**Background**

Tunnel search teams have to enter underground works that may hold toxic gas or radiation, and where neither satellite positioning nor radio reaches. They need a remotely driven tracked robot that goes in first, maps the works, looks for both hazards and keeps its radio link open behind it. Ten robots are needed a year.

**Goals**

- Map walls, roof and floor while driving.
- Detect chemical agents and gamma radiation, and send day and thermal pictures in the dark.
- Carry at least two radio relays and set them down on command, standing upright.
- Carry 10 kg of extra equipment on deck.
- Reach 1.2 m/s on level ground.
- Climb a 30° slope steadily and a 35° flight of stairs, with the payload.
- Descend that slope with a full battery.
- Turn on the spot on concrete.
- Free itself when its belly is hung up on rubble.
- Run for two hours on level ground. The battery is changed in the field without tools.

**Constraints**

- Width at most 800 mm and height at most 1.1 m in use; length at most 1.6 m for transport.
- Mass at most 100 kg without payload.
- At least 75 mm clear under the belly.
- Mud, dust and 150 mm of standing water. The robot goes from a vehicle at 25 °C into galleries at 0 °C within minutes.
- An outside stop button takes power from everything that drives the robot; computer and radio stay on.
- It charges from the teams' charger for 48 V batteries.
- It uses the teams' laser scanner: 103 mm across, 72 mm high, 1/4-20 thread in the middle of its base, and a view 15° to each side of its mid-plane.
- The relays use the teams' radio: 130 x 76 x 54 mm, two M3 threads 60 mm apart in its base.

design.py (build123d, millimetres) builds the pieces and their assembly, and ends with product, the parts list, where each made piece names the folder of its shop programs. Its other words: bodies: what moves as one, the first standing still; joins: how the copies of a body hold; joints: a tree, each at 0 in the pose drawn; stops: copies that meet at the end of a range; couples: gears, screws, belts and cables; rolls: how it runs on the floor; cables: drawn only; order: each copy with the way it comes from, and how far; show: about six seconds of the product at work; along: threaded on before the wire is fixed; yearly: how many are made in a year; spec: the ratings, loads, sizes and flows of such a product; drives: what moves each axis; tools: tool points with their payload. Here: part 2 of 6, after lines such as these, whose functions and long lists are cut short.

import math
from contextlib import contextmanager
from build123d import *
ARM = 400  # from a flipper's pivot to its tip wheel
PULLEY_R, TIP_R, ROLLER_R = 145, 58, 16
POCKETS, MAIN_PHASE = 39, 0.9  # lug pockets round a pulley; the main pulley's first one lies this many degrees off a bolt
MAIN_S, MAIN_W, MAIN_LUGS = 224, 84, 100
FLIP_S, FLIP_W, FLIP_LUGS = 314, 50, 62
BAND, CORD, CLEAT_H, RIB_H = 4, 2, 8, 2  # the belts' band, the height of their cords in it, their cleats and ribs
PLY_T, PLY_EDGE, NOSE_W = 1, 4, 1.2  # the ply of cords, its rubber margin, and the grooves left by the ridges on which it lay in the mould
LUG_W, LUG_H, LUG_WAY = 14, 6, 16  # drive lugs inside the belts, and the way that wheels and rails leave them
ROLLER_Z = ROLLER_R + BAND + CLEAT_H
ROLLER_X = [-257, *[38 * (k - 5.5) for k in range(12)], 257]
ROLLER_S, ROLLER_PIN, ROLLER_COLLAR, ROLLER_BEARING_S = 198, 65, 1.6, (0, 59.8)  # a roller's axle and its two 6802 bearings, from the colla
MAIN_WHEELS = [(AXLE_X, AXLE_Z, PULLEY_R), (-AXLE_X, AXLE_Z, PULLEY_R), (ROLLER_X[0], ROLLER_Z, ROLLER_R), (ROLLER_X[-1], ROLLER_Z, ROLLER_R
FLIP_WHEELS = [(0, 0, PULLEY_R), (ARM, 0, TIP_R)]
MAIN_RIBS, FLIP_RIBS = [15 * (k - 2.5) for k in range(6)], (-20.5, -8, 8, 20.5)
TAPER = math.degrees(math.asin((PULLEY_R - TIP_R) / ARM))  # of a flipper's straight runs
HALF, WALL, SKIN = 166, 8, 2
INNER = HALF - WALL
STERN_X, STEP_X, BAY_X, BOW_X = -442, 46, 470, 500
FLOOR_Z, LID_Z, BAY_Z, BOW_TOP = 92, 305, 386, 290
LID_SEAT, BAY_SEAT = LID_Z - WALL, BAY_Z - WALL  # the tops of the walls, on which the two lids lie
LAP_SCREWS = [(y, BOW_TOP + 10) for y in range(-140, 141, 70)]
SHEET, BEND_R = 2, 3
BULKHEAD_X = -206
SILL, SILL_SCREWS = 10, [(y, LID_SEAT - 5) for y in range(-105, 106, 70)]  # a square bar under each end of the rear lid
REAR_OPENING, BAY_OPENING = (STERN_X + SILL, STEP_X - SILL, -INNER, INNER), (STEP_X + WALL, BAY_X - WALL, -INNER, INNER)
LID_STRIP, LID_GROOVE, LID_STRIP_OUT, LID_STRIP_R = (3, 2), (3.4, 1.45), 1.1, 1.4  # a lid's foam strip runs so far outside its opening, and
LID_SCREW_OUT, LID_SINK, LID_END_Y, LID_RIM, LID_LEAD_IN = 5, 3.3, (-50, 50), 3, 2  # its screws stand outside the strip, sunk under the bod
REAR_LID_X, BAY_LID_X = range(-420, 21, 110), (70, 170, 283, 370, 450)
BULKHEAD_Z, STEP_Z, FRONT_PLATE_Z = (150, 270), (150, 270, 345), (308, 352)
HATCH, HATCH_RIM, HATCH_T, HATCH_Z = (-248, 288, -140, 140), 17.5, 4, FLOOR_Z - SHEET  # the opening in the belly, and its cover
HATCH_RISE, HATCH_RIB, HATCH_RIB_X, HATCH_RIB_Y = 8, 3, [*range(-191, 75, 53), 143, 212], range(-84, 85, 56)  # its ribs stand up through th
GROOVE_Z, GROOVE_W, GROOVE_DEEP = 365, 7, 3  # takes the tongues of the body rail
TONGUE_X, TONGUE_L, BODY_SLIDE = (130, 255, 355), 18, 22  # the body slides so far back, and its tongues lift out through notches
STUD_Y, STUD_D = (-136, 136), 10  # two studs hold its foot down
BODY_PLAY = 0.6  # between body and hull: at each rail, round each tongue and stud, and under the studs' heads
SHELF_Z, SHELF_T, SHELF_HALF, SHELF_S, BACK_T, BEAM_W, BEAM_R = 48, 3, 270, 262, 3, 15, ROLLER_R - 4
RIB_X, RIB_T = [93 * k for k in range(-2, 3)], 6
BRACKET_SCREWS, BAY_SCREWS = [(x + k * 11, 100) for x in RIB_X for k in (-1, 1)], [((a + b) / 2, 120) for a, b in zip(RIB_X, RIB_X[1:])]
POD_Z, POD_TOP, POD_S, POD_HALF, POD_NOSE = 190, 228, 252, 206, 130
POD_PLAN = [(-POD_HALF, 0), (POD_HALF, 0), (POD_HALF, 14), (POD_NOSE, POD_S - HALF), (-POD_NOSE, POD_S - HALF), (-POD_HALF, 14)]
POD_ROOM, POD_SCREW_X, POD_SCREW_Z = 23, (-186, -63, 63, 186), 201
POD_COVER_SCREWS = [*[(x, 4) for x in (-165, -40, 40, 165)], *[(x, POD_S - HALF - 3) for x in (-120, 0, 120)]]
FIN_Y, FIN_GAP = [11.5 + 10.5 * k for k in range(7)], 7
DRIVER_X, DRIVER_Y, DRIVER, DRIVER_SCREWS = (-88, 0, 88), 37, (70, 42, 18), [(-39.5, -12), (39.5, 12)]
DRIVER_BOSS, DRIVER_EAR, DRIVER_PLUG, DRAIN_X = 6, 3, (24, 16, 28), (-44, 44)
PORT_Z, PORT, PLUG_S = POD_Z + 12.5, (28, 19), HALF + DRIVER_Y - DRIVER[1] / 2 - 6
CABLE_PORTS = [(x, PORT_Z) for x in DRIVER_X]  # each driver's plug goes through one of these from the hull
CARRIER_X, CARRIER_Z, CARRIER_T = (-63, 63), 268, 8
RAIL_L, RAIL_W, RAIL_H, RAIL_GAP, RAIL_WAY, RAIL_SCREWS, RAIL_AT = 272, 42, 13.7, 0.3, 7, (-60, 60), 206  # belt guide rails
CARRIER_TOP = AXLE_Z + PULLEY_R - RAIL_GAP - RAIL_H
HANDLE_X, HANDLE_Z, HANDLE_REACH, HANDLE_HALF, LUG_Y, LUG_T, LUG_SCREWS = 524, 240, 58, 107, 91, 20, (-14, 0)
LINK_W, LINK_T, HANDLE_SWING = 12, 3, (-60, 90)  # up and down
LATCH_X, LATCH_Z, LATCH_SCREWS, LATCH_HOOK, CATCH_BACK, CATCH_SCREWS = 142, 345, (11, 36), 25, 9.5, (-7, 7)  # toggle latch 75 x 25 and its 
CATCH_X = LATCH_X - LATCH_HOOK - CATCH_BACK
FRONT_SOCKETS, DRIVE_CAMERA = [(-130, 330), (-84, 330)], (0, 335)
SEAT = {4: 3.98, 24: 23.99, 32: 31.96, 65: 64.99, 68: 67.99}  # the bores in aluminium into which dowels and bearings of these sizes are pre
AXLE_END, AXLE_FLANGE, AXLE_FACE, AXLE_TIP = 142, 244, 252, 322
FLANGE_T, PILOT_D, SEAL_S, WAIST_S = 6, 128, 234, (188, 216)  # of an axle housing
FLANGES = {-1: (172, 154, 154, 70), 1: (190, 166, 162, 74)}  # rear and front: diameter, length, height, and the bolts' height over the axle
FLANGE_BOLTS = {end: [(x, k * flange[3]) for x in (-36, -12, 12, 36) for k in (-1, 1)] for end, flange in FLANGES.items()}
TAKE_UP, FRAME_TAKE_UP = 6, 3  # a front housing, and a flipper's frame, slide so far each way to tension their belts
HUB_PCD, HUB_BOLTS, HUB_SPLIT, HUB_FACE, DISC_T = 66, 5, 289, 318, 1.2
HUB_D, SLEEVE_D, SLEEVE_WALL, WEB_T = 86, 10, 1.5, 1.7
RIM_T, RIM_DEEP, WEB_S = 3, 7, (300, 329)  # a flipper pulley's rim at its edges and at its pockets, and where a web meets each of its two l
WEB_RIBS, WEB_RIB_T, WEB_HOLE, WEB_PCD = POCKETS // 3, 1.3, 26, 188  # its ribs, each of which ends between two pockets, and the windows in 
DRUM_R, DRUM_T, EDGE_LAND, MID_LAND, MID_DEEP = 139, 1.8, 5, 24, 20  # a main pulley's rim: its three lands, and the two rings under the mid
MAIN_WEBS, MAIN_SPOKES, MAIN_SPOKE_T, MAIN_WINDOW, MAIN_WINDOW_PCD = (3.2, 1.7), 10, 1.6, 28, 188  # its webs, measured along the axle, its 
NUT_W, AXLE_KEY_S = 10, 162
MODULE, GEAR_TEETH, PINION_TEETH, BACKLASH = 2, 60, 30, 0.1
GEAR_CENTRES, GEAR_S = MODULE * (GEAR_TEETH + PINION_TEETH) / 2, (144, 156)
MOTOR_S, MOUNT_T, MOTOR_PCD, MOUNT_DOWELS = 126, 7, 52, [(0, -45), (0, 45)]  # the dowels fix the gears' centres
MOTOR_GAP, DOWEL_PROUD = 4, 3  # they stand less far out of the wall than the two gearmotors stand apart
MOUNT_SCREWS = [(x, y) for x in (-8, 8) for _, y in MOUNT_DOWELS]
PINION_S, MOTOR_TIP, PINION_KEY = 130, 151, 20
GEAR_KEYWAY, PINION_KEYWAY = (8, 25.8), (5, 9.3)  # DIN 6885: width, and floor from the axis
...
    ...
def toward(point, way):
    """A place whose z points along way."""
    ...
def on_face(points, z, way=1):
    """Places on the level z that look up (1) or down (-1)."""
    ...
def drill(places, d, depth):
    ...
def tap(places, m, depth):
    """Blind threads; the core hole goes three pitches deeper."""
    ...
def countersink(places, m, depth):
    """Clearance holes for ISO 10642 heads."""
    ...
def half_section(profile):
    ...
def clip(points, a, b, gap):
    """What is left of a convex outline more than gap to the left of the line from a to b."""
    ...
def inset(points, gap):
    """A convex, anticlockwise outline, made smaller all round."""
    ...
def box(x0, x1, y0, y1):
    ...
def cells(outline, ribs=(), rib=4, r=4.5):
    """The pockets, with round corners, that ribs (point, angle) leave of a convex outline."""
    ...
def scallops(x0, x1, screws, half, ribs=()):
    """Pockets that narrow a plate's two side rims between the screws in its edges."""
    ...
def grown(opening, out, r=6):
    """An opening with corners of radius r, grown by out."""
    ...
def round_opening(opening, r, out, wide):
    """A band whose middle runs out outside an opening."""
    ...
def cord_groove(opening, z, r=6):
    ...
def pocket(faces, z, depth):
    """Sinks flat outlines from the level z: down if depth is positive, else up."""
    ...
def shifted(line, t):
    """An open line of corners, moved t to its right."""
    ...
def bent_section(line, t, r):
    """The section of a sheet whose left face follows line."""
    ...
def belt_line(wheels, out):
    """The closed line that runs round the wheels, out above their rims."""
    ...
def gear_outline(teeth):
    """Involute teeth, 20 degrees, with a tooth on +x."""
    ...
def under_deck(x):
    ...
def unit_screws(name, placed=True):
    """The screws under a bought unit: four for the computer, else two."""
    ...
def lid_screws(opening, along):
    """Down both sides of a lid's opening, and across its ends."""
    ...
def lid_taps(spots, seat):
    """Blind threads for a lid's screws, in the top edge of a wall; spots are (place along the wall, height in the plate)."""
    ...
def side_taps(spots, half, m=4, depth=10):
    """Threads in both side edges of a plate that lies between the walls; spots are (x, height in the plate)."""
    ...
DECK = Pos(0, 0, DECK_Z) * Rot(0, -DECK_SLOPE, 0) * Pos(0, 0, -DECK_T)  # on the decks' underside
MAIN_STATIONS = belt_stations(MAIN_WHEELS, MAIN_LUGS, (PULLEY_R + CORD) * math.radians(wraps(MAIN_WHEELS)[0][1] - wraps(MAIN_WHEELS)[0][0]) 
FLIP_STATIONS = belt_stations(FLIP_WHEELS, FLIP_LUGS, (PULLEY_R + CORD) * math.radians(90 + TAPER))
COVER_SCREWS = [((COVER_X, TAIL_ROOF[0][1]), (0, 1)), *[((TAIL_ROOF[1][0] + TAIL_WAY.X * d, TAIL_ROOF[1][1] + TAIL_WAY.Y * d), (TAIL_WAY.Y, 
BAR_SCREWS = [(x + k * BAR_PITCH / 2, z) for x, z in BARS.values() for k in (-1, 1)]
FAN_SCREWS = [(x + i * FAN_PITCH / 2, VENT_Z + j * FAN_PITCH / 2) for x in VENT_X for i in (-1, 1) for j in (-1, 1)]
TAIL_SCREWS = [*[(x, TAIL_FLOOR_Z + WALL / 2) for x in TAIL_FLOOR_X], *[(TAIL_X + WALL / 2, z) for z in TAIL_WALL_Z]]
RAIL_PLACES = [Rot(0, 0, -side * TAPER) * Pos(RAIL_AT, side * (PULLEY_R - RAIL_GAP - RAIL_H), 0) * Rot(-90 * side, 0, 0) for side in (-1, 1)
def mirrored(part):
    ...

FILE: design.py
def bulkhead(top, screw_heights, windows):
    """A cross wall with cable windows; its x is the robot's y, its y the robot's z"""
    with BuildPart() as wall:
        with BuildSketch():
            Polygon(*box(-INNER, INNER, HATCH_Z + HATCH_RISE + 0.2, top), align=None)
        extrude(amount=WALL)
        pocket([face for side in (-1, 1) for face in cells(box(*sorted((side * 53, side * (INNER - 14))), 106, LID_Z - 16), [((0, 215), 0)], 6, 6)], WALL, WALL)
        pocket([face for low, high in windows for face in cells(box(-47, 47, low, high), r=6)], WALL, WALL)
        spans = zip((98, *BULKHEAD_Z), BULKHEAD_Z)  # its rims are narrowed between the screws
        pocket([face for a, b in spans for side in (-1, 1) for face in cells(box(*sorted((side * (INNER - 30), side * (INNER - 6))), a + 8, b - 8), [((0, 215), 0)], 6, 6)], WALL, WALL)
        tap([toward((side * INNER, z, WALL / 2), X * side) for z in screw_heights for side in (-1, 1)], 4, 10)
    return wall.part


def make_rear_bulkhead():
    return bulkhead(LID_SEAT, BULKHEAD_Z, [(106, 212), (218, LID_Z - 16)])


def make_step_bulkhead():
    """Carries the battery's socket and a lid sill behind, the media converter in front, and the dock and the breather above the rear lid"""
    foot, head = SOCKET_TOP - SOCKET[2], BAY_SEAT - 10
    with BuildPart() as wall:
        add(bulkhead(BAY_SEAT, STEP_Z, [(106, foot - 6)]))
        pocket([face for side in (-1, 1) for face in cells(box(*sorted((side * 54, side * (INNER - 14))), LID_SEAT, head), r=6)], WALL, WALL - STEP_SKIN)
        pocket(cells(box(-50, 50, foot, LID_SEAT - 10), r=6) + cells(box(-46, 46, LID_SEAT, head), r=6), WALL, WALL - PAD_T)
        with BuildSketch():
            with Locations((0, DOCK_Z)):
                RectangleRounded(DOCK_SHELL[0] + 0.6, DOCK_SHELL[1] + 0.6, 4.3)
        extrude(amount=WALL, mode=Mode.SUBTRACT)
        drill(on_face([*SOCKET_SCREWS, *unit_screws("Media converter")], PAD_T), CLEAR[4], PAD_T)
        drill(on_face(DOCK_SCREWS, PAD_T), 4, PAD_T)
        drill(on_face([BREATHER_AT], STEP_SKIN), BREATHER_D + 0.2, STEP_SKIN)
        drill(on_face(SILL_SCREWS, WALL), CLEAR[3], WALL)
        lid_taps([(y, WALL - LID_SCREW_OUT) for y in LID_END_Y], BAY_SEAT)
    return wall.part


def make_front_plate():
    with BuildPart() as plate:
        with BuildSketch():
            Polygon(*box(-INNER, INNER, BOW_TOP, BAY_SEAT), align=None)
        extrude(amount=WALL)
        pocket(cells(box(30, 143, 309, BAY_SEAT - 10), [((68, 0), 90), ((106, 0), 90)], 5), WALL, WALL - 1.5)
        pocket(cells(box(-143, -30, 350, BAY_SEAT - 10)) + cells(box(-62, -30, 309, 346)), WALL, WALL - 1.5)
        pocket([face for z in (308, 315) for face in cells(box(-22, 22, z, z + 5), r=2.2)], WALL, 2)
        drill(on_face(FRONT_SOCKETS, WALL), 16.2, WALL)
        drill(on_face([DRIVE_CAMERA], WALL), 22.3, WALL)
        tap(on_face(LAP_SCREWS, WALL), 3, 5)
        lid_taps([(y, LID_SCREW_OUT) for y in LID_END_Y], BAY_SEAT)
        tap([toward((side * INNER, z, WALL / 2), X * side) for z in FRONT_PLATE_Z for side in (-1, 1)], 4, 10)
    return plate.part


def make_lid_sill():
    """Its threads are blind: two above for the lid, and four in its side"""
    with BuildPart() as sill:
        Box(SILL, 2 * INNER, SILL, align=DOWN)
        tap(on_face([(0, y) for y in LID_END_Y], 0), 3, 6.5)
        tap([toward((SILL / 2, y, z - LID_SEAT), X) for y, z in SILL_SCREWS], 3, 6.8)
    return sill.part


def lid_seal(opening, along):
    """The groove for a lid's strip, and the holes outside it, whose sinks run out to the edge."""
    (wide, deep), spots = LID_GROOVE, lid_screws(opening, along)
    pocket(round_opening(opening, LID_STRIP_R, LID_STRIP_OUT, wide), 0, -deep)
    drill(on_face(spots, WALL), CLEAR[3], WALL)
    with BuildSketch(Plane.XY.offset(WALL)) as sinks:
        for x, y in spots:
            outward = Vector(0, y) if abs(y) > opening[3] else Vector(x - opening[0], 0)
            SlotCenterPoint(Vector(x, y) + outward.normalized() * 5, (x, y), 6.6)
    extrude(sinks.sketch, amount=-LID_SINK, mode=Mode.SUBTRACT)


def make_rear_lid():
    """It lies on the walls and the two sills, and roofs the pan's edge. Its front corners are cut back for the walls' fillets"""
    x0, x1, frame, rim = REAR_OPENING[0] + LID_RIM, SEAM_X - 7, BATTERY_HOLE[3] + 8, INNER - LID_RIM
    stops = (BULKHEAD_X + 1, *BATTERY_SCREW_X, REAR_OPENING[1] - LID_RIM + 7)
    with BuildPart() as lid:
        with BuildSketch():
            half = [(STERN_X - SHEET, HALF), (STEP_X - 6, HALF), (STEP_X - 0.3, 120)]
            Polygon(*[(x, -y) for x, y in half], *half[::-1], align=None)
        extrude(amount=WALL)
        pocket(cells(box(x0, x1, -rim, rim), [(((x0 + x1) / 2, 0), 90), ((0, 0), 0)], 4, 6), 0, 1.5 - WALL)
        pocket(cells(box(x1 + 4, BULKHEAD_X, STUD_Y[0] + 8, STUD_Y[1] - 8), r=6), 0, 1.5 - WALL)
        pocket([face for a, b in zip(stops, stops[1:]) for side in (-1, 1) for face in cells(box(a + 7, b - 7, *sorted((side * frame, side * rim))), r=6)], 0, 1.5 - WALL)
        pocket([grown(BATTERY_HOLE, 0)], WALL, WALL)
        cord_groove(BATTERY_HOLE, WALL)
        drill(on_face(BATTERY_SCREWS, WALL), 8, WALL)  # for blind self-clinching nuts M5
        drill(on_face([(SEAM_X, y) for y in STUD_Y], WALL), 4, WALL)
        lid_seal(REAR_OPENING, REAR_LID_X)
    return lid.part


def make_body_stud():
    with BuildPart() as stud:
        revolve(half_section(BODY_STUD), Axis.Z)
    return stud.part


def make_bay_lid():
    """Its chamfered edges lead the body's rails over the hull, and the tongues pass its notches"""
    x0, x1, _, half = BAY_OPENING
    with BuildPart() as lid:
        with Locations(((STEP_X + BAY_X) / 2, 0, 0)):
            Box(BAY_X - STEP_X, 2 * HALF, WALL, align=UP)
        chamfer(lid.edges().filter_by(Axis.X).group_by(Axis.Z)[-1], LID_LEAD_IN)
        with BuildSketch():
            with Locations(*[(x - BODY_SLIDE, side * (HALF - GROOVE_DEEP + 6.5)) for x in TONGUE_X for side in (-1, 1)]):
                SlotOverall(TONGUE_L + 17, 13)
        extrude(amount=WALL, mode=Mode.SUBTRACT)
        ribs = [*[((x0 + k * (x1 - x0) / 3, 0), 90) for k in (1, 2)], *[((0, y), 0) for y in LID_END_Y]]
        pocket(cells(box(x0 + LID_RIM, x1 - LID_RIM, LID_RIM - half, half - LID_RIM), ribs, 4, 6), 0, 1.5 - WALL)
        lid_seal(BAY_OPENING, BAY_LID_X)
    return lid.part


def make_electronics_tray():
    with BuildPart() as tray:
        with BuildSketch() as plan:
            Polygon(*box(TRAY[0], TRAY[1], -TRAY[2], TRAY[2]), align=None)
            fillet(plan.vertices(), 6)
        extrude(amount=SHEET)
        pocket([Pos(*BOARD_AT) * face for face in cells(box(-42, 42, -46, 46), r=8)], SHEET, SHEET)
        drill(on_face([*DAMPERS, *[p for name in TRAY_UNITS for p in unit_screws(name)]], SHEET), CLEAR[4], SHEET)
        drill(on_face([(BOARD_AT[0] + x, BOARD_AT[1] + y) for x, y in BOARD_SCREWS], SHEET), CLEAR[3], SHEET)
    return tray.part


def make_motion_board():
    with BuildPart() as board:
        with BuildSketch():
            Rectangle(*BOARD)
        extrude(amount=1.6)
        drill(on_face(BOARD_SCREWS, 1.6), 3.2, 1.6)
    return board.part


def make_driver_pod():
    """The finned box between the runs of a main track; its y runs outward from the hull. No hole goes through its roof."""
    deep, high = POD_S - HALF, POD_TOP - POD_Z
    bosses = [(x + u, DRIVER_Y + v) for x in DRIVER_X for u, v in DRIVER_SCREWS]
    with BuildPart() as pod:
        with BuildSketch():
            Polygon(*POD_PLAN, align=None)
        extrude(amount=high)
        pocket(cells(clip(clip(inset(POD_PLAN, 4), (0, 8), (1, 8), 0), (1, deep), (0, deep), 6), r=7), 0, -POD_ROOM)
        with Locations(*on_face(bosses, POD_ROOM)):
            Cylinder(3.5, DRIVER_BOSS, align=DOWN)
        pocket([face for y in FIN_Y for face in cells(clip(clip(inset(POD_PLAN, 6), (0, y), (1, y), -FIN_GAP / 2), (1, y), (0, y), -FIN_GAP / 2), r=3.2)], high, high - POD_ROOM - 3)
        with BuildSketch(Plane.XY.offset(high)):  # two cross grooves drain the fins outward
            with Locations(*[(x, FIN_Y[0] + deep / 2) for x in DRAIN_X]):
                Rectangle(FIN_GAP, deep)
        extrude(amount=POD_ROOM + 3 - high, mode=Mode.SUBTRACT)
        with BuildSketch(Plane.XZ):
            with Locations(*[(x, z - POD_Z) for x, z in CABLE_PORTS]):
                RectangleRounded(*PORT, 4.5)
        extrude(amount=-8, mode=Mode.SUBTRACT)
        tap(on_face(bosses, POD_ROOM - DRIVER_BOSS, -1), 3, 5.8)
        drill([toward((x, 0, POD_SCREW_Z - POD_Z), -Y) for x in POD_SCREW_X], 4, 8)
        tap(on_face(POD_COVER_SCREWS, 0, -1), 3, 8)
    return pod.part


def make_pod_cover():
    with BuildPart() as cover:
        with BuildSketch():
            Polygon(*POD_PLAN, align=None)
        extrude(amount=1.5)
        drill(on_face(POD_COVER_SCREWS, 1.5), CLEAR[3], 1.5)
    return cover.part


def make_roller_beam():
    """Its y is up, from the rollers' axes; its z runs outward. Its ends are rounded about the end rollers and lie 4 inside them,
    however far a stone wraps the belt round"""
    end = ROLLER_X[-1] + BEAM_R
    with BuildPart() as beam:
        with BuildSketch() as plan:
            Polygon(*box(-end, end, -BEAM_R, SHELF_Z - ROLLER_Z), align=None)
            fillet(plan.vertices().group_by(Axis.Y)[0], BEAM_R)
        extrude(amount=-BEAM_W)
        drill(on_face([(x, 0) for x in ROLLER_X], 0), 15, BEAM_W)
        drill(on_face([((a + b) / 2, 7) for a, b in zip(ROLLER_X, ROLLER_X[1:])], 0), 14, BEAM_W)
    return beam.part


def make_roller_shelf():
    with BuildPart() as shelf:
        with BuildSketch() as plan:
            Polygon(*box(-SHELF_HALF, SHELF_HALF, 0, SHELF_S - HALF), align=None)
            fillet(plan.vertices(), 5)
        extrude(amount=SHELF_T)
    return shelf.part


def make_bracket_back():
    with BuildPart() as back:
        with BuildSketch() as plan:
            Polygon(*box(RIB_X[0] - 20, RIB_X[-1] + 20, SHELF_Z + SHELF_T, 138), align=None)
            fillet(plan.vertices().group_by(Axis.Y)[-1], 8)
        extrude(amount=BACK_T)
        pocket([face for a, b in zip(RIB_X, RIB_X[1:]) for face in cells(box(a + 9, b - 9, SHELF_Z + 10, FLOOR_Z - 6))], BACK_T, BACK_T)
        drill(on_face(BRACKET_SCREWS + BAY_SCREWS, BACK_T), CLEAR[5], BACK_T)
    return back.part


def make_bracket_rib():
    """Its x runs outward from the bracket's back, its y up from the shelf."""
    with BuildPart() as rib:
        with BuildSketch() as plan:
            Polygon((0, 0), (90, 0), (90, 7), (34, 22), (22, 84), (0, 84), align=None)
            fillet([v for v in plan.vertices() if v.X == 34], 14)
        extrude(amount=RIB_T)
    return rib.part


def make_road_roller():
    with BuildPart() as roller:
        revolve(half_section(ROLLER), Axis.Z)
    return roller.part


def make_roller_axle():
    with BuildPart() as axle:
        revolve(half_section(ROLLER_AXLE), Axis.Z)
        tap(on_face([(0, 0)], ROLLER_PIN), 6, 12)
    return axle.part


def make_guide_rail():
    with BuildPart() as rail:
        Box(RAIL_L, RAIL_W, RAIL_H, align=UP)
        fillet(rail.edges().filter_by(Axis.Z), 5)
        with Locations((0, 0, RAIL_H)):
            Box(RAIL_L, LUG_WAY, RAIL_WAY, align=DOWN, mode=Mode.SUBTRACT)
        countersink(on_face([(x, 0) for x in RAIL_SCREWS], RAIL_H - RAIL_WAY), 4, RAIL_H)
    return rail.part


def make_guide_carrier():
    """Its slots set the rail's height under the main belt's upper run."""
    with BuildPart() as carrier:
        with BuildSketch() as plan:
            Polygon((-RAIL_L / 2, CARRIER_TOP), (-RAIL_L / 2, CARRIER_TOP - 12), (-85, CARRIER_Z - 16), (85, CARRIER_Z - 16), (RAIL_L / 2, CARRIER_TOP - 12), (RAIL_L / 2, CARRIER_TOP), align=None)
            fillet(plan.vertices(), 4)
            with Locations(*[(x, CARRIER_Z) for x in CARRIER_X]):
                SlotCenterToCenter(10, CLEAR[6], rotation=90, mode=Mode.SUBTRACT)
        extrude(amount=CARRIER_T)
        windows = [box(-50, 50, CARRIER_Z - 10, CARRIER_TOP - 6), *[[(k * 76, CARRIER_Z - 10), (k * 82, CARRIER_Z - 10), (k * 133, CARRIER_TOP - 6), (k * 76, CARRIER_TOP - 6)][::k] for k in (-1, 1)]]
        pocket([face for window in windows for face in cells(window, r=6)], CARRIER_T, CARRIER_T)
        tap([toward((x, CARRIER_TOP, CARRIER_T / 2), Y) for x in RAIL_SCREWS], 4, 11)
    return carrier.part


def make_carrier_post():
    with BuildPart() as post:
        revolve(half_section(CARRIER_POST), Axis.Z)
    return post.part

def make_handle_lug_right():
    """Its origin is on the handle's rod."""
    foot = BOW_X + SHEET - HANDLE_X
    with BuildPart() as lug:
        with BuildSketch():
            Circle(14)
            Polygon((foot, -22), (4.8, -13.1), (-3, 13.6), (foot, 9), align=None)
            Circle(6.05, mode=Mode.SUBTRACT)
        extrude(amount=HANDLE_HALF + LINK_T - LUG_Y + LUG_T / 2)
        with BuildSketch(Plane.XY.offset(LUG_T)):  # a shoulder is left, which stops the link at both ends of its swing
            Circle(10.5)
            for angle, side in zip(HANDLE_SWING, (-1, 1)):
                with Locations(Rot(0, 0, -angle) * Pos(15, side * (15 - LINK_W / 2))):
                    Rectangle(30, 30)
        extrude(amount=LUG_T, mode=Mode.SUBTRACT)
        tap([toward((foot, z, LUG_T / 2), -X) for z in LUG_SCREWS], 5, 9.5)
    return lug.part


def make_handle_lug_left():
    return mirrored(make_handle_lug_right())


def make_handle_rod():
    with BuildPart() as rod:
        Cylinder(6, 2 * HANDLE_HALF)
        tap([toward((0, 0, side * HANDLE_HALF), Z * side) for side in (-1, 1)], 5, 12)
    return rod.part


def make_handle_link():
    with BuildPart() as link:
        with BuildSketch():
            SlotCenterToCenter(HANDLE_REACH, LINK_W)
        extrude(amount=LINK_T)
        drill(on_face([(-HANDLE_REACH / 2, 0), (HANDLE_REACH / 2, 0)], LINK_T), CLEAR[5], LINK_T)
    return link.part


# ---------------------------------------------------------------- Axles and drives, all
# These pieces stand on the axle's line, with s as their z.

def axle_housing(end):
    _, long, high, _ = FLANGES[end]
    with BuildPart() as housing:
        revolve(half_section(AXLE_HOUSINGS[end]), Axis.Z)
        Box(long, high, 4 * HALF, mode=Mode.INTERSECT)
        drill(on_face(ring(LEG_PCD, 4, 45), HALF + FLANGE_T), CLEAR[6], FLANGE_T)
    return housing.part


def make_rear_housing():
    with BuildPart() as housing:
        add(axle_housing(-1))
        drill(on_face(FLANGE_BOLTS[-1], HALF + FLANGE_T), CLEAR[5], FLANGE_T)
    return housing.part


def make_front_housing():
    """Its flange covers the wall's cord from end to end of its slots."""
    with BuildPart() as housing:
        add(axle_housing(1))
        with BuildSketch(Plane.XY.offset(HALF)):
            with Locations(*FLANGE_BOLTS[1]):
                SlotCenterToCenter(2 * TAKE_UP, CLEAR[5])
        extrude(amount=FLANGE_T, mode=Mode.SUBTRACT)
    return housing.part


def keyseat(d, s, length, width, depth):
    """A seat for a DIN 6885 A key, on +x of a shaft."""
    with BuildSketch(Plane((d / 2 - depth, 0, s), x_dir=Z, z_dir=X)) as seat:
        SlotOverall(length, width)
    return seat.sketch


def make_hub_sleeve():
    """Takes a pulley bolt's pull off the plastic hubs."""
    with BuildPart() as tube:
        with BuildSketch():
            Circle(SLEEVE_D / 2)
            Circle(SLEEVE_D / 2 - SLEEVE_WALL, mode=Mode.SUBTRACT)
        extrude(amount=HUB_FACE - AXLE_FACE)
    return tube.part


def make_hollow_axle():
    with BuildPart() as axle:
        revolve(half_section(HOLLOW_AXLE), Axis.Z)
        drill(on_face(ring(HUB_PCD, HUB_BOLTS), AXLE_FACE), 6, AXLE_FACE - AXLE_FLANGE)
        extrude(keyseat(45, AXLE_KEY_S, 18, 8, 4), amount=8, mode=Mode.SUBTRACT)
    return axle.part


def make_pivot_shaft():
    with BuildPart() as shaft:
        revolve(half_section(PIVOT_SHAFT), Axis.Z)
        with BuildSketch(Plane.XY.offset(BOSS_S)):
            Circle(13)
            RegularPolygon((HEX - 0.05) / 2, 6, major_radius=False, mode=Mode.SUBTRACT)
        extrude(amount=BOSS_FACE - BOSS_S, mode=Mode.SUBTRACT)
        tap(on_face([(0, 0)], BOSS_FACE - 0.5), 8, 17)
    return shaft.part


def make_bearing_spacer():
    with BuildPart() as spacer:
        revolve(half_section(BEARING_SPACER), Axis.Z)
    return spacer.part


def make_axle_collar():
    with BuildPart() as collar:
        revolve(half_section(AXLE_COLLAR), Axis.Z)
    return collar.part


def toothed(blank, teeth, key_w, key_to):
    with BuildPart() as gear:
        revolve(half_section(blank), Axis.Z)
        extrude(Pos(0, 0, PINION_S - 1) * gear_outline(teeth), amount=50, dir=Z, mode=Mode.INTERSECT)
        with Locations((key_to / 2, 0, PINION_S)):
            Box(key_to, key_w, 50, align=UP, mode=Mode.SUBTRACT)
    return gear.part


def make_track_gear():
    with BuildPart() as gear:
        add(toothed(GEAR_BLANK, GEAR_TEETH, *GEAR_KEYWAY))
        drill(on_face(ring(82, 12, 15), GEAR_S[1]), 13, GEAR_S[1] - AXLE_END - NUT_W)
    return gear.part


def make_track_pinion():
    with BuildPart() as pinion:
        add(toothed(PINION_BLANK, PINION_TEETH, *PINION_KEYWAY))
        drill(on_face(ring(38, 8, 22.5), MOTOR_TIP + 0.2), 8, MOTOR_TIP - GEAR_S[0] + 2)
    return pinion.part


def make_motor_mount():
    with BuildPart() as mount:
        with BuildSketch(Plane.XY.offset(MOTOR_S)) as plan:
            Polygon((-16, -52), (16, -52), (31, -22), (31, 22), (16, 52), (-16, 52), (-31, 22), (-31, -22), align=None)
        extrude(amount=INNER - MOTOR_S)
        with Locations((0, 0, MOTOR_S + MOUNT_T)):
            Box(70, 76, INNER, align=UP, mode=Mode.SUBTRACT)
        drill(on_face([(0, 0)], MOTOR_S + MOUNT_T), 40.02, MOUNT_T)  # the gearmotor's pilot
        drill(on_face(ring(MOTOR_PCD, 4, 45), MOTOR_S + MOUNT_T), CLEAR[5], MOUNT_T)
        tap(on_face(MOUNT_SCREWS, INNER), 5, 10)
        drill(on_face(MOUNT_DOWELS, INNER), 4.02, 2 * DOWEL_PROUD)
    return mount.part


def make_gear_case():
    with BuildPart() as case:
        revolve(half_section(GEAR_CASE), Axis.Z)
        Box(CASE_SQUARE, CASE_SQUARE, 4 * INNER, mode=Mode.INTERSECT)
        with Locations((0, 0, LEG_S)):  # four legs are left, between which the track gear meets its pinion
            for turn in (0, 90):
                Box(2 * CASE_SQUARE, 78, INNER, rotation=(0, 0, turn), align=UP, mode=Mode.SUBTRACT)
        drill(on_face(ring(170, 4), LEG_S), 90, 5)  # their foot is scalloped between them
        tap(on_face(ring(LEG_PCD, 4, 45), HALF), 6, 12)
        tap(on_face(ring(SPLINE_PCD, SPLINE_SCREWS), SPLINE_S, -1), 4, 7.5)
        tap(on_face(ring(CASE_PCD, 4, 45), CASE_S, -1), 4, 11.5)
    return case.part


def make_bearing_plate():
    with BuildPart() as plate:
        revolve(half_section(BEARING_PLATE), Axis.Z)
        drill(on_face(ring(CASE_PCD, 4, 45), CASE_S), CLEAR[4], CASE_S - PLATE_S)
    return plate.part


def make_motor_cup():
    with BuildPart() as cup:
        revolve(half_section(MOTOR_CUP), Axis.Z)
        drill(on_face(ring(CASE_PCD, 4, 45), CUP_FLANGE, -1), CLEAR[4], PLATE_S - CUP_FLANGE)
        drill(on_face(ring(BRAKE_PCD, 3, 30), MOTOR_END, -1), 3, 7.5)
        drill(on_face([(0, LEAD_R)], MOTOR_END, -1), 6.5, 7.5)  # the stator's leads
    return cup.part


def make_rotor_shaft():
    with BuildPart() as shaft:
        revolve(half_section(ROTOR_SHAFT), Axis.Z)
        drill(on_face(ring(28, 6), STATOR_S + STACK + 2), 8, STACK + 6)
        extrude(keyseat(11, ROTOR_KEY_S, 10, 4, 2.5), amount=4, mode=Mode.SUBTRACT)
        with Locations((4, 0, MOTOR_END - 1)):  # the flat for the brake's hub
            Box(3, 12, 14, align=(Align.MIN, Align.CENTER, Align.MAX), mode=Mode.SUBTRACT)
    return shaft.part


def make_clutch_hub():
    """Runs in the output bearing, and centres the flexspline; its cup grips the pivot shaft through the tolerance ring."""
    with BuildPart() as hub:
        revolve(half_section(CLUTCH_HUB), Axis.Z)
        drill(on_face(ring(FLEX_PCD, 8), FLEX_S, -1), 6, CUP_S - FLEX_S)
    return hub.part


def make_clamp_ring():
    """Spreads the screws' pull over the flexspline's boss."""
    with BuildPart() as washer:
        with BuildSketch():
            Circle(20)
            Circle(9, mode=Mode.SUBTRACT)
        extrude(amount=CLAMP_T)
        drill(on_face(ring(FLEX_PCD, 8), CLAMP_T), 6.2, CLAMP_T)
    return washer.part


def make_friction_shim():
    with BuildPart() as shim:
        with BuildSketch():
            Circle(20)
            Circle(10.1, mode=Mode.SUBTRACT)
        extrude(amount=SHIM_T)
        drill(on_face(ring(FLEX_PCD, 8), SHIM_T), CLEAR[6], SHIM_T)
    return shim.part


def make_rod_plug():
    with BuildPart() as plug:
        revolve(half_section(ROD_PLUG), Axis.Z)
    return plug.part


def make_rod_guide():
    """Carries the sense rod's end beside the encoder's hub, and centres the encoder's case on it."""
    with BuildPart() as guide:
        revolve(half_section(ROD_GUIDE), Axis.Z)
    return guide.part


def make_sense_rod():
    """Brings the flipper's true angle, from behind the clutch, to the encoder."""
    with BuildPart() as rod:
        with Locations((0, 0, SENSE_ROD[0])):
            Cylinder(1.5, SENSE_ROD[1] - SENSE_ROD[0], align=UP)
    return rod.part


# ---------------------------------------------------------------- Pulleys, belts and flippers

def hub_holes(s0, s1):
    """For the axle, and for the sleeves of the five bolts."""
    drill(on_face([(0, 0)], s1), 38.3, s1 - s0)
    drill(on_face(ring(HUB_PCD, HUB_BOLTS), s1), SLEEVE_D + 0.2, s1 - s0)


def pulley_core(s0, s1, rim_r):
    """A tube on the axle with a boss for each bolt. A conical web runs from each of its ends to the land on that side; with the ribs between them they make a box"""
    feet = (HUB_D / 2, DISC_LINE[1][0] + 1)
    with BuildPart() as core:
        with BuildSketch(Plane.XY.offset(s0)):
            Circle(22)
            with PolarLocations(HUB_PCD / 2 - 4, HUB_BOLTS):
                SlotCenterToCenter(8, 15.5)
        extrude(amount=s1 - s0)
        for end, foot, rim, way in zip((s0, s1), feet, WEB_S, (1, -1)):
            root = end + (rim - end) * 8 / (rim_r - foot)
            revolve(half_section([(40, end), (2 * foot, end), (2 * rim_r, rim), (2 * rim_r, rim + way * WEB_T), (2 * foot + 16, root + way * WEB_T), (2 * foot - 4, end + way * 3), (40, end + way * 3)]), Axis.Z)
        rib = Face(Wire.make_polygon([(r, 0, s) for r, s in ((feet[0], s0 + 1), (rim_r + 1, WEB_S[0] + 1), (rim_r + 1, WEB_S[1] - 1), (feet[1], s1 - 1), (feet[0], s1 - 1))]))
        extrude([Rot(0, 0, 360 * k / WEB_RIBS) * rib for k in range(WEB_RIBS)], amount=WEB_RIB_T / 2, both=True)
        hub_holes(s0, s1)
        drill(on_face(ring(WEB_PCD, WEB_RIBS, 180 / WEB_RIBS), s0, -1), WEB_HOLE, FLIP_S - s0)
    return core.part


def lug_pockets(s, first):
    """Right through the rim, so that the lugs push the mud out."""
    with Locations((0, 0, s)):
        with PolarLocations(PULLEY_R - 7, POCKETS, first):
            Box(16, 15, LUG_W + 1, mode=Mode.SUBTRACT)


def make_main_pulley():
    """A closed box: a cone runs from each end of the hub to the land at that edge, and the drum and ten ribs carry the middle land between them"""
    s0, s1, d, drum = MAIN_S - MAIN_W / 2 + 4, MAIN_S + MAIN_W / 2 - 4, 2 * PULLEY_R, 2 * DRUM_R
    m0, m1, bore, deep, way = MAIN_S - MID_LAND / 2, MAIN_S + MID_LAND / 2, drum - 2 * DRUM_T, d - 2 * MID_DEEP, (LUG_W + 1) / 2
    with BuildPart() as pulley:
        for foot, edge, inward, t in zip((AXLE_FACE, HUB_SPLIT), (s0, s1), (1, -1), MAIN_WEBS):
            neck = edge + (foot - edge) * (d - 8 - 258) / (d - 8 - HUB_D) + inward * t
            revolve(half_section([(HUB_D, foot), (d - 8, edge), (d, edge, 1), (d, edge + inward * EDGE_LAND), (bore, edge + inward * (EDGE_LAND + 3 * (inward > 0))), (258, neck), (HUB_D, foot + inward * t)]), Axis.Z)
        drill(on_face(ring(MAIN_WINDOW_PCD, MAIN_SPOKES, 180 / MAIN_SPOKES), HUB_SPLIT), MAIN_WINDOW, HUB_SPLIT - s0)
        revolve(half_section([(bore, s0 + 4), (drum, s0 + 4), (drum, m0), (d, m0), (d, m1), (drum, m1), (drum, s1 - 1), (bore, s1 - 1), (bore, m1), (deep, m1), (deep, MAIN_S + way),
                              (d - 18, MAIN_S + way), (d - 18, MAIN_S - way), (deep, MAIN_S - way), (deep, m0), (bore, m0)]), Axis.Z)
        rib = Face(Wire.make_polygon([(r, 0, s) for r, s in ((HUB_D / 2, AXLE_FACE + 1), (DRUM_R - 1, s0 + 4), (DRUM_R - 1, s1), (HUB_D / 2, HUB_SPLIT - 1))]))
        extrude([Rot(0, 0, 360 * k / MAIN_SPOKES) * rib for k in range(MAIN_SPOKES)], amount=MAIN_SPOKE_T / 2, both=True)
        lug_pockets(MAIN_S, MAIN_PHASE)
        with BuildSketch(Plane.XY.offset(AXLE_FACE)):
            Circle(HUB_D / 2 + 0.5)
            Circle(HUB_D / 2 - 3, mode=Mode.SUBTRACT)
            Circle(22)
            with PolarLocations(HUB_PCD / 2 - 4, HUB_BOLTS):
                SlotCenterToCenter(9, 15.5)
        extrude(amount=HUB_SPLIT - AXLE_FACE)
        hub_holes(AXLE_FACE, HUB_SPLIT)
    return pulley.part


def make_flipper_pulley():
    s0, s1, d = HUB_SPLIT + 2, HUB_FACE + DISC_RISE, 2 * PULLEY_R
    edge, bore, haunch = d - 2 * RIM_T, d - 2 * RIM_DEEP, RIM_DEEP - RIM_T
    with BuildPart() as pulley:
        revolve(half_section([(edge, s0), (d, s0, 1), (d, s1), (edge, s1), (edge, WEB_S[1] + haunch), (bore, WEB_S[1]), (bore, WEB_S[0]), (edge, WEB_S[0] - haunch)]), Axis.Z)
        add(pulley_core(HUB_SPLIT, HUB_FACE, bore / 2))
        lug_pockets(FLIP_S, 180)
    return pulley.part


def make_flipper_disc():
    outer = shifted(DISC_LINE, -DISC_T)
    with BuildPart() as disc:
        with BuildSketch(Plane.XZ) as section:
            Polygon(*DISC_LINE, *outer[::-1], align=None)
            for corners, radius in (([DISC_LINE[1], outer[2]], 3 + DISC_T), ([DISC_LINE[2], outer[1]], 3)):
                fillet([v for v in section.vertices() if any(math.dist((v.X, v.Y), c) < 0.01 for c in corners)], radius)
        revolve(axis=Axis.Z)
        drill(on_face(ring(HUB_PCD, HUB_BOLTS), DISC_T), CLEAR[6], DISC_T)
    return disc.part


def cord_ply(wheels, width):
    """Endless, of cords side by side. A main ply is its track's spring: it is drawn out 0.25% to 500 N, and stretches 0.6% at the drive's peak pull"""
    with BuildPart() as ply:
        extrude(Face(belt_line(wheels, CORD + PLY_T / 2), [belt_line(wheels, CORD - PLY_T / 2)]), amount=width / 2 - PLY_EDGE, both=True)
    return ply.part


def belt(wheels, width, stations, ribs):
    """A rubber belt, pressed round its ply of cords: lugs inside, and outside ribs along it and a cleat over every second lug."""
    with BuildPart() as loop:
        extrude(Face(belt_line(wheels, BAND), [belt_line(wheels, 0)]), amount=width / 2 - 2, both=True)
        extrude([Pos(0, 0, z) * Face(belt_line(wheels, BAND + RIB_H), [belt_line(wheels, 1)]) for z in ribs], amount=2.5, both=True)
        cleat = Face(Wire.make_polygon([(1.5, -5), (BAND + CLEAT_H, -2), (BAND + CLEAT_H, 2), (1.5, 5)]))
        extrude([at * cleat for at in stations[::2]], amount=width / 2, both=True)
        lug = Face(Wire.make_polygon([(-LUG_H, -3.5), (0.8, -5.5), (0.8, 5.5), (-LUG_H, 3.5)]))
        extrude([at * lug for at in stations], amount=LUG_W / 2, both=True)
        nose = Face(Wire.make_polygon(box(-2, CORD, 11, 11 + NOSE_W)))
        extrude([at * nose for at in stations[::4]], amount=width / 2, both=True, mode=Mode.SUBTRACT)
        add(cord_ply(wheels, width), mode=Mode.SUBTRACT)
    return loop.part


def make_main_belt():
    return belt(MAIN_WHEELS, MAIN_W, MAIN_STATIONS, MAIN_RIBS)


def make_flipper_belt():
    return belt(FLIP_WHEELS, FLIP_W, FLIP_STATIONS, FLIP_RIBS)


def between(r0, r1, fields, r):
    """What lies of an outline between two circles about the pivot, with round corners."""
    with BuildSketch() as window:
        Circle(r1)
        Circle(r0, mode=Mode.SUBTRACT)
        Polygon(*fields, align=None, mode=Mode.INTERSECT)
        fillet(window.vertices().filter_by(lambda v: abs(v.Y) > 1), r)
    return window.face()


def make_flipper_arm():
    """A fan that reaches from the boss round the rim of the disc to the frame."""
    spread = 17  # degrees, of the fan's edges
    edge = lambda t, inward, side: (t * cosd(spread) - (45 - inward) * sind(spread), side * (t * sind(spread) + (45 - inward) * cosd(spread)))
    wedge = lambda inward: [edge(0, inward, -1), edge(200, inward, -1), edge(200, inward, 1), edge(0, inward, 1)]
    with BuildPart() as arm:
        with BuildSketch(Plane.XY.offset(FLIP_S + FRAME_T / 2)) as plan:
            Polygon(*wedge(0), align=None)
            Circle(ARC_R[1], mode=Mode.INTERSECT)
            fillet(plan.vertices().filter_by(lambda v: v.X > 100 and abs(v.Y) > 1), 5)
            Circle(45)
        extrude(amount=ARM_FACE - FLIP_S - FRAME_T / 2)
        with Locations((0, 0, ARM_HUB)):
            Cylinder(ARC_R[0], 20, align=DOWN, mode=Mode.SUBTRACT)
        with BuildSketch(Plane.XY.offset(ARM_HUB)):
            Circle(ARC_R[0])
            Circle(38, mode=Mode.SUBTRACT)
        extrude(amount=ARM_S - ARM_HUB, mode=Mode.SUBTRACT)
        pocket([between(46, 102, wedge(21), 5), between(110, ARC_R[0] - 2, wedge(21), 5)], ARM_FACE, ARM_FACE - ARM_S)
        with BuildSketch(Plane.XY.offset(ARM_FACE)):
            for side in (-1, 1):
                for t in (66, 122):
                    with Locations(edge(t, 10.5, side)):
                        SlotOverall(50, 9, rotation=side * spread)
        extrude(amount=ARM_S + ARM_FLOOR - ARM_FACE, mode=Mode.SUBTRACT)
        drill(on_face([(0, 0)], ARM_FACE), BOSS_D + 0.5, ARM_FACE - BOSS_SEAT)
        drill(on_face([(0, 0)], BOSS_SEAT), 34, BOSS_SEAT - ARM_HUB)
        tap(on_face(ring(BOSS_PCD, 4), BOSS_SEAT), 5, 11.5)
        drill(on_face(ring(BOSS_PCD, 4, 45), BOSS_SEAT), SEAT[4], BOSS_SEAT - ARM_HUB)
        with BuildSketch(Plane.XY.offset(FLIP_S + FRAME_T / 2)):  # hollowed between the frame's screws
            with PolarLocations(sum(ARC_R) / 2 - 0.3, 3, -18, 54):
                SlotOverall(34, 11, rotation=90)
        extrude(amount=ARM_FACE - 3 - FLIP_S - FRAME_T / 2, mode=Mode.SUBTRACT)
        tap(on_face(ARM_SCREWS, FLIP_S + FRAME_T / 2, -1), 6, 15)
    return arm.part


def make_flipper_boss():
    with BuildPart() as boss:
        revolve(half_section(BOSS), Axis.Z)
        with BuildSketch(Plane.XY.offset(BOSS_S)):
            RegularPolygon(HEX / 2, 6, major_radius=False)
        extrude(amount=BOSS_FACE - BOSS_S, mode=Mode.SUBTRACT)
        countersink(on_face(ring(BOSS_PCD, 4), BOSS_FACE), 5, BOSS_FACE - BOSS_SEAT)
        drill(on_face(ring(BOSS_PCD, 4, 45), BOSS_FACE), 4.02, BOSS_FACE - BOSS_SEAT)
    return boss.part


def make_flipper_frame():
    """The ladder inside the belt. It slides out on its slots to tension the belt, and is clamped there."""
    edge = lambda t, inward, side: (t * cosd(TAPER) + (out := PULLEY_R - RAIL_GAP - RAIL_H - inward) * sind(TAPER), side * (out * cosd(TAPER) - t * sind(TAPER)))
    wedge = [edge(0, 9, -1), edge(380, 9, -1), edge(380, 9, 1), edge(0, 9, 1)]
    with BuildPart() as frame:
        with BuildSketch(Plane.XY.offset(FRAME_T - CHORD_T)) as plan:
            Polygon(edge(88, 0, -1), edge(335, 0, -1), (ARM + 8, -18), (ARM + 8, 18), edge(335, 0, 1), edge(88, 0, 1), align=None)
            with Locations((ARM, 0)):
                Circle(20)
            Circle(ARC_R[0], mode=Mode.SUBTRACT)
        extrude(amount=CHORD_T)
        with Locations((CHORD_END, 0, FRAME_T - CHORD_T)):
            Box(ARM, ARM, CHORD_T - FRAME_T, align=(Align.MIN, Align.CENTER, Align.MIN), mode=Mode.SUBTRACT)
        pocket([between(ARC_R[1], FRAME_RIBS[0] - 3.5, wedge, 7), between(FRAME_RIBS[0] + 3.5, FRAME_RIBS[1] - 3.5, wedge, 7), between(FRAME_RIBS[1] + 3.5, ARM - 44, wedge, 7)], FRAME_T, CHORD_T)
        with BuildSketch(Plane.XY.offset(FRAME_T)):
            with Locations(*ARM_SCREWS):
                SlotCenterToCenter(2 * FRAME_TAKE_UP, CLEAR[6])
        extrude(amount=-CHORD_T, mode=Mode.SUBTRACT)
        drill(on_face([(ARM, 0)], FRAME_T), TIP_HUB_D, FRAME_T)
        drill([Pos(0, 0, FRAME_T / 2) * at * Pos(x, 0, 0) for at in RAIL_PLACES for x in RAIL_SCREWS], 4, 11)
    return frame.part


def make_tip_wheel():
    """One of the two halves between which the frame and the lugs pass; its outer face is z = 0."""
    d, seat = 2 * TIP_R, TIP_SINK - TIP_LIP
    with BuildPart() as wheel:
        revolve(half_section([(TIP_CAP_D + 0.2, TIP_SINK), (TIP_LIP_D + 0.5, TIP_SINK), (TIP_LIP_D + 0.5, seat), (TIP_COVER_D + 2, seat), (TIP_COVER_D + 4, 2), (d - 10, 2), (d - 8, 0), (d, 0, 1), (d, TIP_W, 1),
                              (TIP_CAP_D + 0.2, TIP_W)]), Axis.Z)
        with Locations(*on_face(TIP_PEGS, seat)):
            Cylinder(1.5, TIP_LIP - 0.2, align=DOWN)
        with BuildSketch() as drop:
            with Locations((28, 0)):
                Circle(2.6)
            with Locations((46.5, 0)):
                Circle(5.4)
            make_hull()
        extrude([Rot(0, 0, 360 * k / TIP_SPOKES) * drop.face() for k in range(TIP_SPOKES)], amount=TIP_W, dir=Z, mode=Mode.SUBTRACT)
    return wheel.part


def make_tip_axle():
    """A little shorter than the stack that its two screws clamp"""
    with BuildPart() as axle:
        revolve(half_section(TIP_AXLE), Axis.Z)
        tap([toward((0, 0, way * TIP_AXLE[-1][1]), Z * way) for way in (-1, 1)], 6, 12.5)
    return axle.part


def make_tip_cover():
    """Its boss bears on the cap, and its rim holds the wheel's lip."""
    with BuildPart() as cover:
        revolve(half_section(TIP_COVER), Axis.Z)
        countersink(on_face([(0, 0)], 2 * TIP_LIP), 6, 2 * TIP_LIP)
        drill(on_face(TIP_PEGS, 2 * TIP_LIP), 3.3, TIP_LIP)
    return cover.part


def make_tip_hub():
    """Holds the tip's two bearings apart, each against a shoulder"""
    with BuildPart() as hub:
        revolve(half_section(TIP_HUB), Axis.Z)
    return hub.part


def make_tip_spacer():
    with BuildPart() as spacer:
        revolve(half_section(TIP_SPACER), Axis.Z)
    return spacer.part


def make_tip_cap():
    """Carries a wheel; its skirt keeps the mud from the bearing's seal"""
    with BuildPart() as cap:
        revolve(half_section(TIP_CAP), Axis.Z)
    return cap.part


# ---------------------------------------------------------------- Body

def deck_taps(spots):
    """Threads in a side panel's top edge, square to the deck."""
    tap([toward(((p := (DECK * Pos(x, 0, 0)).position).X, p.Z, PANEL / 2), (-sind(DECK_SLOPE), cosd(DECK_SLOPE), 0)) for x in spots], 3, 7.5)


def bar_holes(x0, x1):
    """Each cross bar's end lies in a seat on the panel's inner face"""
    drill(on_face([(x, z) for x, z in BAR_SCREWS if x0 < x < x1], PANEL), CLEAR[4], PANEL)
    pocket([face for x, z in BARS.values() if x0 - 2 < x < x1 + 2 for face in cells(box(x - BAR_W / 2 - 2.5, x + BAR_W / 2 + 2.5, z - BAR_H / 2 - 0.05, z + BAR_H / 2 + 0.05), r=2.2)], 0, -BAR_SEAT)

def tail_side(fitted):
    with BuildPart() as side:
        with BuildSketch() as plan:
            Polygon(*TAIL_ROOF, (TAIL_X, TAIL_FLOOR_Z), (-406, TAIL_FLOOR_Z - 6), (-326, LID_Z), (SEAM_X - 0.5, LID_Z), align=None)
            fillet([v for v in plan.vertices() if (v.X, v.Y) == TAIL_ROOF[1] or v.X == -406], 4.5)
        extrude(amount=PANEL)
        field = inset([(TAIL_X + 2, 396), (SEAM_X - 4, 396), (SEAM_X - 4, TAIL_ROOF[0][1]), TAIL_ROOF[1], (TAIL_X + 2, TAIL_ROOF[2][1])], 11)
        pocket(cells(clip(field, (0, 484), (1, 484), 2)) + cells(clip(field, (1, 484), (0, 484), 2), [((-412, 412), 48), ((-306, 412), 42)]), PANEL, PANEL - SKIN)
        pocket(cells([(-320, LID_Z + 12), (SEAM_X - 15, LID_Z + 12), (SEAM_X - 15, 383), (-386, 383)]), PANEL, PANEL - SKIN)
        drill(on_face(TAIL_SCREWS, PANEL), CLEAR[4], PANEL)
        bar_holes(TAIL_X, SEAM_X)
        tap([toward((*spot, PANEL / 2), (*way, 0)) for spot, way in COVER_SCREWS], 3, 7.5)
        if fitted:
            drill(on_face([STOP_AT], PANEL), 22.3, PANEL)  # IEC 60947-5-1 mounting hole
            drill(on_face([SERVICE_AT], PANEL), 16.2, PANEL)
    return side.part


def make_tail_side_right():
    return tail_side(True)


def make_tail_side_left():
    return mirrored(tail_side(False))


def make_mid_side_right():
    x0, x1 = SEAM_X + 0.5, STEP_X - 1
    with BuildPart() as side:
        with BuildSketch():
            Polygon((x0, LID_Z), (x1, LID_Z), (x1, under_deck(x1)), (x0, under_deck(x0)), align=None)
        extrude(amount=PANEL)
        field = [(x0 + 12, 491), (x1 - 14, 491), (x1 - 14, under_deck(x1 - 14) - 11), (x0 + 12, under_deck(x0 + 12) - 11)]
        pocket(cells(field, [((0, 541), 0), ((0, 584), 0), ((-135, 490), 60), ((-37, 490), 60)]), PANEL, PANEL - SKIN)
        pocket(cells(box(VENT[0] - 0.3, VENT[1] + 0.3, VENT[2] - 0.3, VENT[3] + 0.3)), PANEL, SHEET)
        pocket(cells(box(VENT[0] + 20, VENT[1] - 20, VENT[2] + 12, VENT[3] - 18)), PANEL, PANEL)
        reliefs = (box(VENT[0] - 5, VENT[1] - 5, LID_Z + 4, VENT[2] - 4), box(x0 + 4, VENT[0] - 4, VENT[2], VENT[3]), box(VENT[1] + 4, x1 - 4, VENT[2] + 8, VENT[3]))
        pocket([face for relief in reliefs for face in cells(relief)], 0, SKIN - PANEL)
        drill(on_face(VENT_SCREWS, PANEL), 3, PANEL)
        bar_holes(x0, x1)
        deck_taps(MID_DECK_X)
    return side.part


def make_mid_side_left():
    return mirrored(make_mid_side_right())


def make_front_side_right():
    x0, x1 = STEP_X, POST[0] - 4
    with BuildPart() as side:
        with BuildSketch():
            Polygon((x0, BAY_Z), (BODY_X, BAY_Z), (BODY_X, under_deck(BODY_X)), (x0, under_deck(x0)), align=None)
        extrude(amount=PANEL)
        field = [(x0 + 12, 496), (x1, 496), (x1, under_deck(x1) - 18), (x0 + 12, under_deck(x0 + 12) - 18)]
        pocket(cells(field, [((0, 543), 0), ((0, 594), 0), ((75, 490), 60), ((170, 490), 60), ((265, 490), 60)]), PANEL, PANEL - SKIN)
        pocket(cells(box(x0 + 12, x1, 408, 482), [((62, 410), 38), ((195, 410), 38)]), PANEL, PANEL - SKIN)
        windows = (box(POST[0] + 4, POST[1] - 16, 490, 630), box(POST[0] + 4, POST[1] - 16, 422, 470))
        pocket([face for window in windows for face in cells(window, r=8)], PANEL, PANEL)  # behind the post, from which the lidar's cable comes in
        pocket([face for a, b in zip((x0, *BODY_RAIL_X), BODY_RAIL_X) for face in cells(box(a + 10, b - 10, BAY_Z + 4, 404))], 0, SKIN - PANEL)
        drill(on_face(POST_SCREWS, PANEL), CLEAR[4], PANEL)
        countersink(on_face([(BODY_X - WALL / 2, z) for z in FRONT_WALL_Z], PANEL), 3, PANEL)
        drill(on_face([(x, BODY_RAIL_Z) for x in BODY_RAIL_X], PANEL), 4, PANEL)
        bar_holes(x0, BODY_X)
        deck_taps(FRONT_DECK_X + BRIDGE_X)
    return side.part


def make_front_side_left():
    return mirrored(make_front_side_right())


def make_body_rail_right():
    """Only its ears touch the body: below them it stands clear of the hull. Its three tongues lie in the hull's groove, and the latch pulls on its lug."""
    x0, x1, z0, z1 = STEP_X + 10, BODY_X - 12, GROOVE_Z - 7, BODY_RAIL_Z + 8
    with BuildPart() as rail:
        with BuildSketch() as plan:
            lug = [(CATCH_X - 9, z0), (CATCH_X - 9, LATCH_Z - 13), (CATCH_X + 12, LATCH_Z - 13), (CATCH_X + 12, z0)]
            ears = [p for x in BODY_RAIL_X[::-1] for p in ((x + 20, BAY_Z + 2), (x + 20, z1), (x - 20, z1), (x - 20, BAY_Z + 2))]
            Polygon((x0, z0), *lug, (x1, z0), (x1, BAY_Z + 2), *ears, (x0, BAY_Z + 2), align=None)
            fillet(plan.vertices(), 3.5)
        extrude(amount=BODY_RAIL_T)
        pocket([Face(Wire.make_polygon(box(x0, x1, LATCH_Z - 13, BAY_Z + 2)))], 0, -BODY_PLAY)
        with BuildSketch(Plane.XY.offset(BODY_PLAY)):
            with Locations(*[(x, GROOVE_Z) for x in TONGUE_X]):
                RectangleRounded(TONGUE_L, GROOVE_W - 2 * BODY_PLAY, 2.5)
        extrude(amount=-GROOVE_DEEP)
        drill(on_face([(x, BODY_RAIL_Z) for x in BODY_RAIL_X], BODY_RAIL_T), CLEAR[4], BODY_RAIL_T)
        drill(on_face([(CATCH_X, LATCH_Z + z) for z in CATCH_SCREWS], BODY_RAIL_T), 4, BODY_RAIL_T)
    return rail.part


def make_body_rail_left():
    return mirrored(make_body_rail_right())


def make_cross_bar():
    with BuildPart() as bar:
        Box(BAR_W, 2 * (BODY_IN + BAR_SEAT), BAR_H)
        drill(on_face([(0, y) for y in BAR_HOLES], BAR_H / 2), CLEAR[4], BAR_H)
        drill(on_face([(0, 17.5 * k) for k in range(-7, 8) if 17.5 * k not in BAR_HOLES], BAR_H / 2), 14, BAR_H)
        side_taps([(-BAR_PITCH / 2, 0), (BAR_PITCH / 2, 0)], BODY_IN + BAR_SEAT, depth=12)
    return bar.part


def make_foot_bar():
    """Its two slots slide forward under the heads of the studs on the rear lid, and stop the body there"""
    with BuildPart() as bar:
        Box(BAR_W, 2 * (BODY_IN + BAR_SEAT), BAR_H)
        with BuildSketch():
            with Locations(*[(BAR_W / 2, y) for y in STUD_Y]):
                SlotOverall(BAR_W + STUD_D, STUD_D + 2 * BODY_PLAY)
            with Locations(*[(0, y) for y in (-82, 0, 82)]):
                SlotOverall(76, 13, rotation=90)
        extrude(amount=BAR_H, both=True, mode=Mode.SUBTRACT)
        side_taps([(-BAR_PITCH / 2, 0), (BAR_PITCH / 2, 0)], BODY_IN + BAR_SEAT, depth=12)
    return bar.part


def make_vent_plate():
    with BuildPart() as plate:
        with BuildSketch() as plan:
            Polygon(*box(*VENT), align=None)
            fillet(plan.vertices(), 5)
        extrude(amount=SHEET)
        with BuildSketch() as grilles:
            with Locations(*[(x, VENT_Z) for x in VENT_X]):
                Circle(GRILLE_D / 2)
                for turn in (30, 90, 150):
                    Rectangle(GRILLE_D + 2, 3.5, rotation=turn, mode=Mode.SUBTRACT)
                Circle(7, mode=Mode.SUBTRACT)
        extrude(amount=SHEET, mode=Mode.SUBTRACT)
        drill(on_face(VENT_SCREWS, SHEET), CLEAR[3], SHEET)
        drill(on_face(FAN_SCREWS, SHEET), CLEAR[4], SHEET)
    return plate.part


def make_tail_floor():
    with BuildPart() as floor:
        with BuildSketch():
            Polygon(*box(TAIL_X, APRON_X, -BODY_IN, BODY_IN), align=None)
        extrude(amount=WALL)
        pocket(cells(box(TAIL_X + 8, APRON_X - 14, 15 - BODY_IN, BODY_IN - 15), [((0, 0), 0)], 4, 6), 0, SKIN - WALL)
        pocket(scallops(TAIL_X + 8, APRON_X - 14, TAIL_FLOOR_X, BODY_IN), 0, SKIN - WALL)
        drill(on_face(unit_screws("Mesh radio"), WALL), CLEAR[4], WALL)
        drill(on_face([*TAIL_GLANDS, DRAIN_GLAND], WALL), 16.2, WALL)
        side_taps([(x, WALL / 2) for x in TAIL_FLOOR_X], BODY_IN, depth=11.5)
        tap([toward((APRON_X, y, WALL / 2), X) for y in APRON_SCREWS], 4, 10)
    return floor.part


def make_tail_apron():  # closes the body under the tail
    with BuildPart() as apron:
        with BuildSketch():
            Polygon(*box(0.3 - BODY_IN, BODY_IN - 0.3, LID_Z + 0.3, TAIL_FLOOR_Z + WALL + 2), align=None)
        extrude(amount=1.5)
        drill(on_face([(y, TAIL_FLOOR_Z + WALL / 2) for y in APRON_SCREWS], 1.5), CLEAR[4], 1.5)
    return apron.part


def make_tail_wall():
    with BuildPart() as wall:
        with BuildSketch():
            Polygon(*box(-BODY_IN, BODY_IN, TAIL_FLOOR_Z + WALL, TAIL_WALL_TOP + 2), align=None)
        extrude(amount=WALL)
        pocket([face for y, half in ((-RELAY_Y, 48), (0, 23), (RELAY_Y, 48)) for face in cells(box(y - half, y + half, 406, TAIL_WALL_TOP - 5), r=6)], WALL, WALL - 1.5)
        drill(on_face([(y, z) for y in RACK_Y for z in RACK_SCREW_Z], WALL), CLEAR[3], WALL)
        tap([toward((side * BODY_IN, z, WALL / 2), X * side) for z in TAIL_WALL_Z for side in (-1, 1)], 4, 11.5)
    return wall.part


def make_tail_cover():
    with BuildPart() as cover:
        extrude(bent_section(TAIL_ROOF, SHEET, BEND_R), amount=HALF, both=True)
        drill([toward((x + u * SHEET, side * (HALF - PANEL / 2), z + v * SHEET), (u, 0, v)) for (x, z), (u, v) in COVER_SCREWS for side in (-1, 1)], CLEAR[3], SHEET)
        drill(on_face([(MAST_X, y) for y in MAST_Y], TAIL_ROOF[0][1] + SHEET), 16.2, SHEET)  # N-type bulkhead bases
        drill(on_face([(MAST_X, y) for y in STUB_Y], TAIL_ROOF[0][1] + SHEET), 6.5, SHEET)  # SMA bulkhead bases
    return cover.part


def deck_plate(span, screws):
    with BuildPart() as deck:
        with BuildSketch():
            Polygon(*box(*span, -HALF, HALF), align=None)
        extrude(amount=DECK_T)
        drill(on_face([(x, side * (HALF - PANEL / 2)) for x in screws for side in (-1, 1)], DECK_T), CLEAR[3], DECK_T)
    return deck.part


def make_mid_deck():
    with BuildPart() as deck:
        add(deck_plate(MID_DECK, MID_DECK_X))
        for side in (-1, 1):
            pocket(cells(box(WELL[0], WELL[1], *sorted((side * 92, side * 148))), [((-165, side * 120), -side * 45)]), DECK_T, 2)
        pocket(cells(box(WELL[0], WELL[1], -WELL[2], WELL[2])), DECK_T, DECK_T)
        pocket(cells(box(-58, 36, -148, 148), [((0, 0), 0)], r=6), 0, -2)
        drill(on_face(WELL_SCREWS, DECK_T), CLEAR[3], DECK_T)
        drill(on_face(MID_DECK_PLUGS, DECK_T), 3, DECK_T)
    return deck.part


def make_front_deck():
    with BuildPart() as deck:
        add(deck_plate(FRONT_DECK, FRONT_DECK_X))
        for side in (-1, 1):
            pocket(cells(box(FRONT_DECK[0] + 14, FRONT_DECK[1] - 10, *sorted((side * 48, side * 148))), [((x, side * 148), -side * 45) for x in (68, 168)]), DECK_T, 2)
        pocket(cells(box(156, FRONT_DECK[1] - 10, -42, 42)), DECK_T, 2)
        drill(on_face(PEDESTAL_SCREWS, DECK_T), CLEAR[4], DECK_T)
        drill(on_face(FRONT_DECK_PLUGS, DECK_T), 3, DECK_T)
        drill(on_face([(DISC_X, 0)], DECK_T), 10, DECK_T)
    return deck.part


def make_bridge():
    with BuildPart() as bridge:
        add(deck_plate(BRIDGE, BRIDGE_X))
        pocket(cells(box(BRIDGE[0] + 6, BRIDGE[1] - 12, 6 - BODY_IN, BODY_IN - 6), [((0, y), 0) for y in (-52, 52)], r=6), 0, SKIN - DECK_T)
    return bridge.part
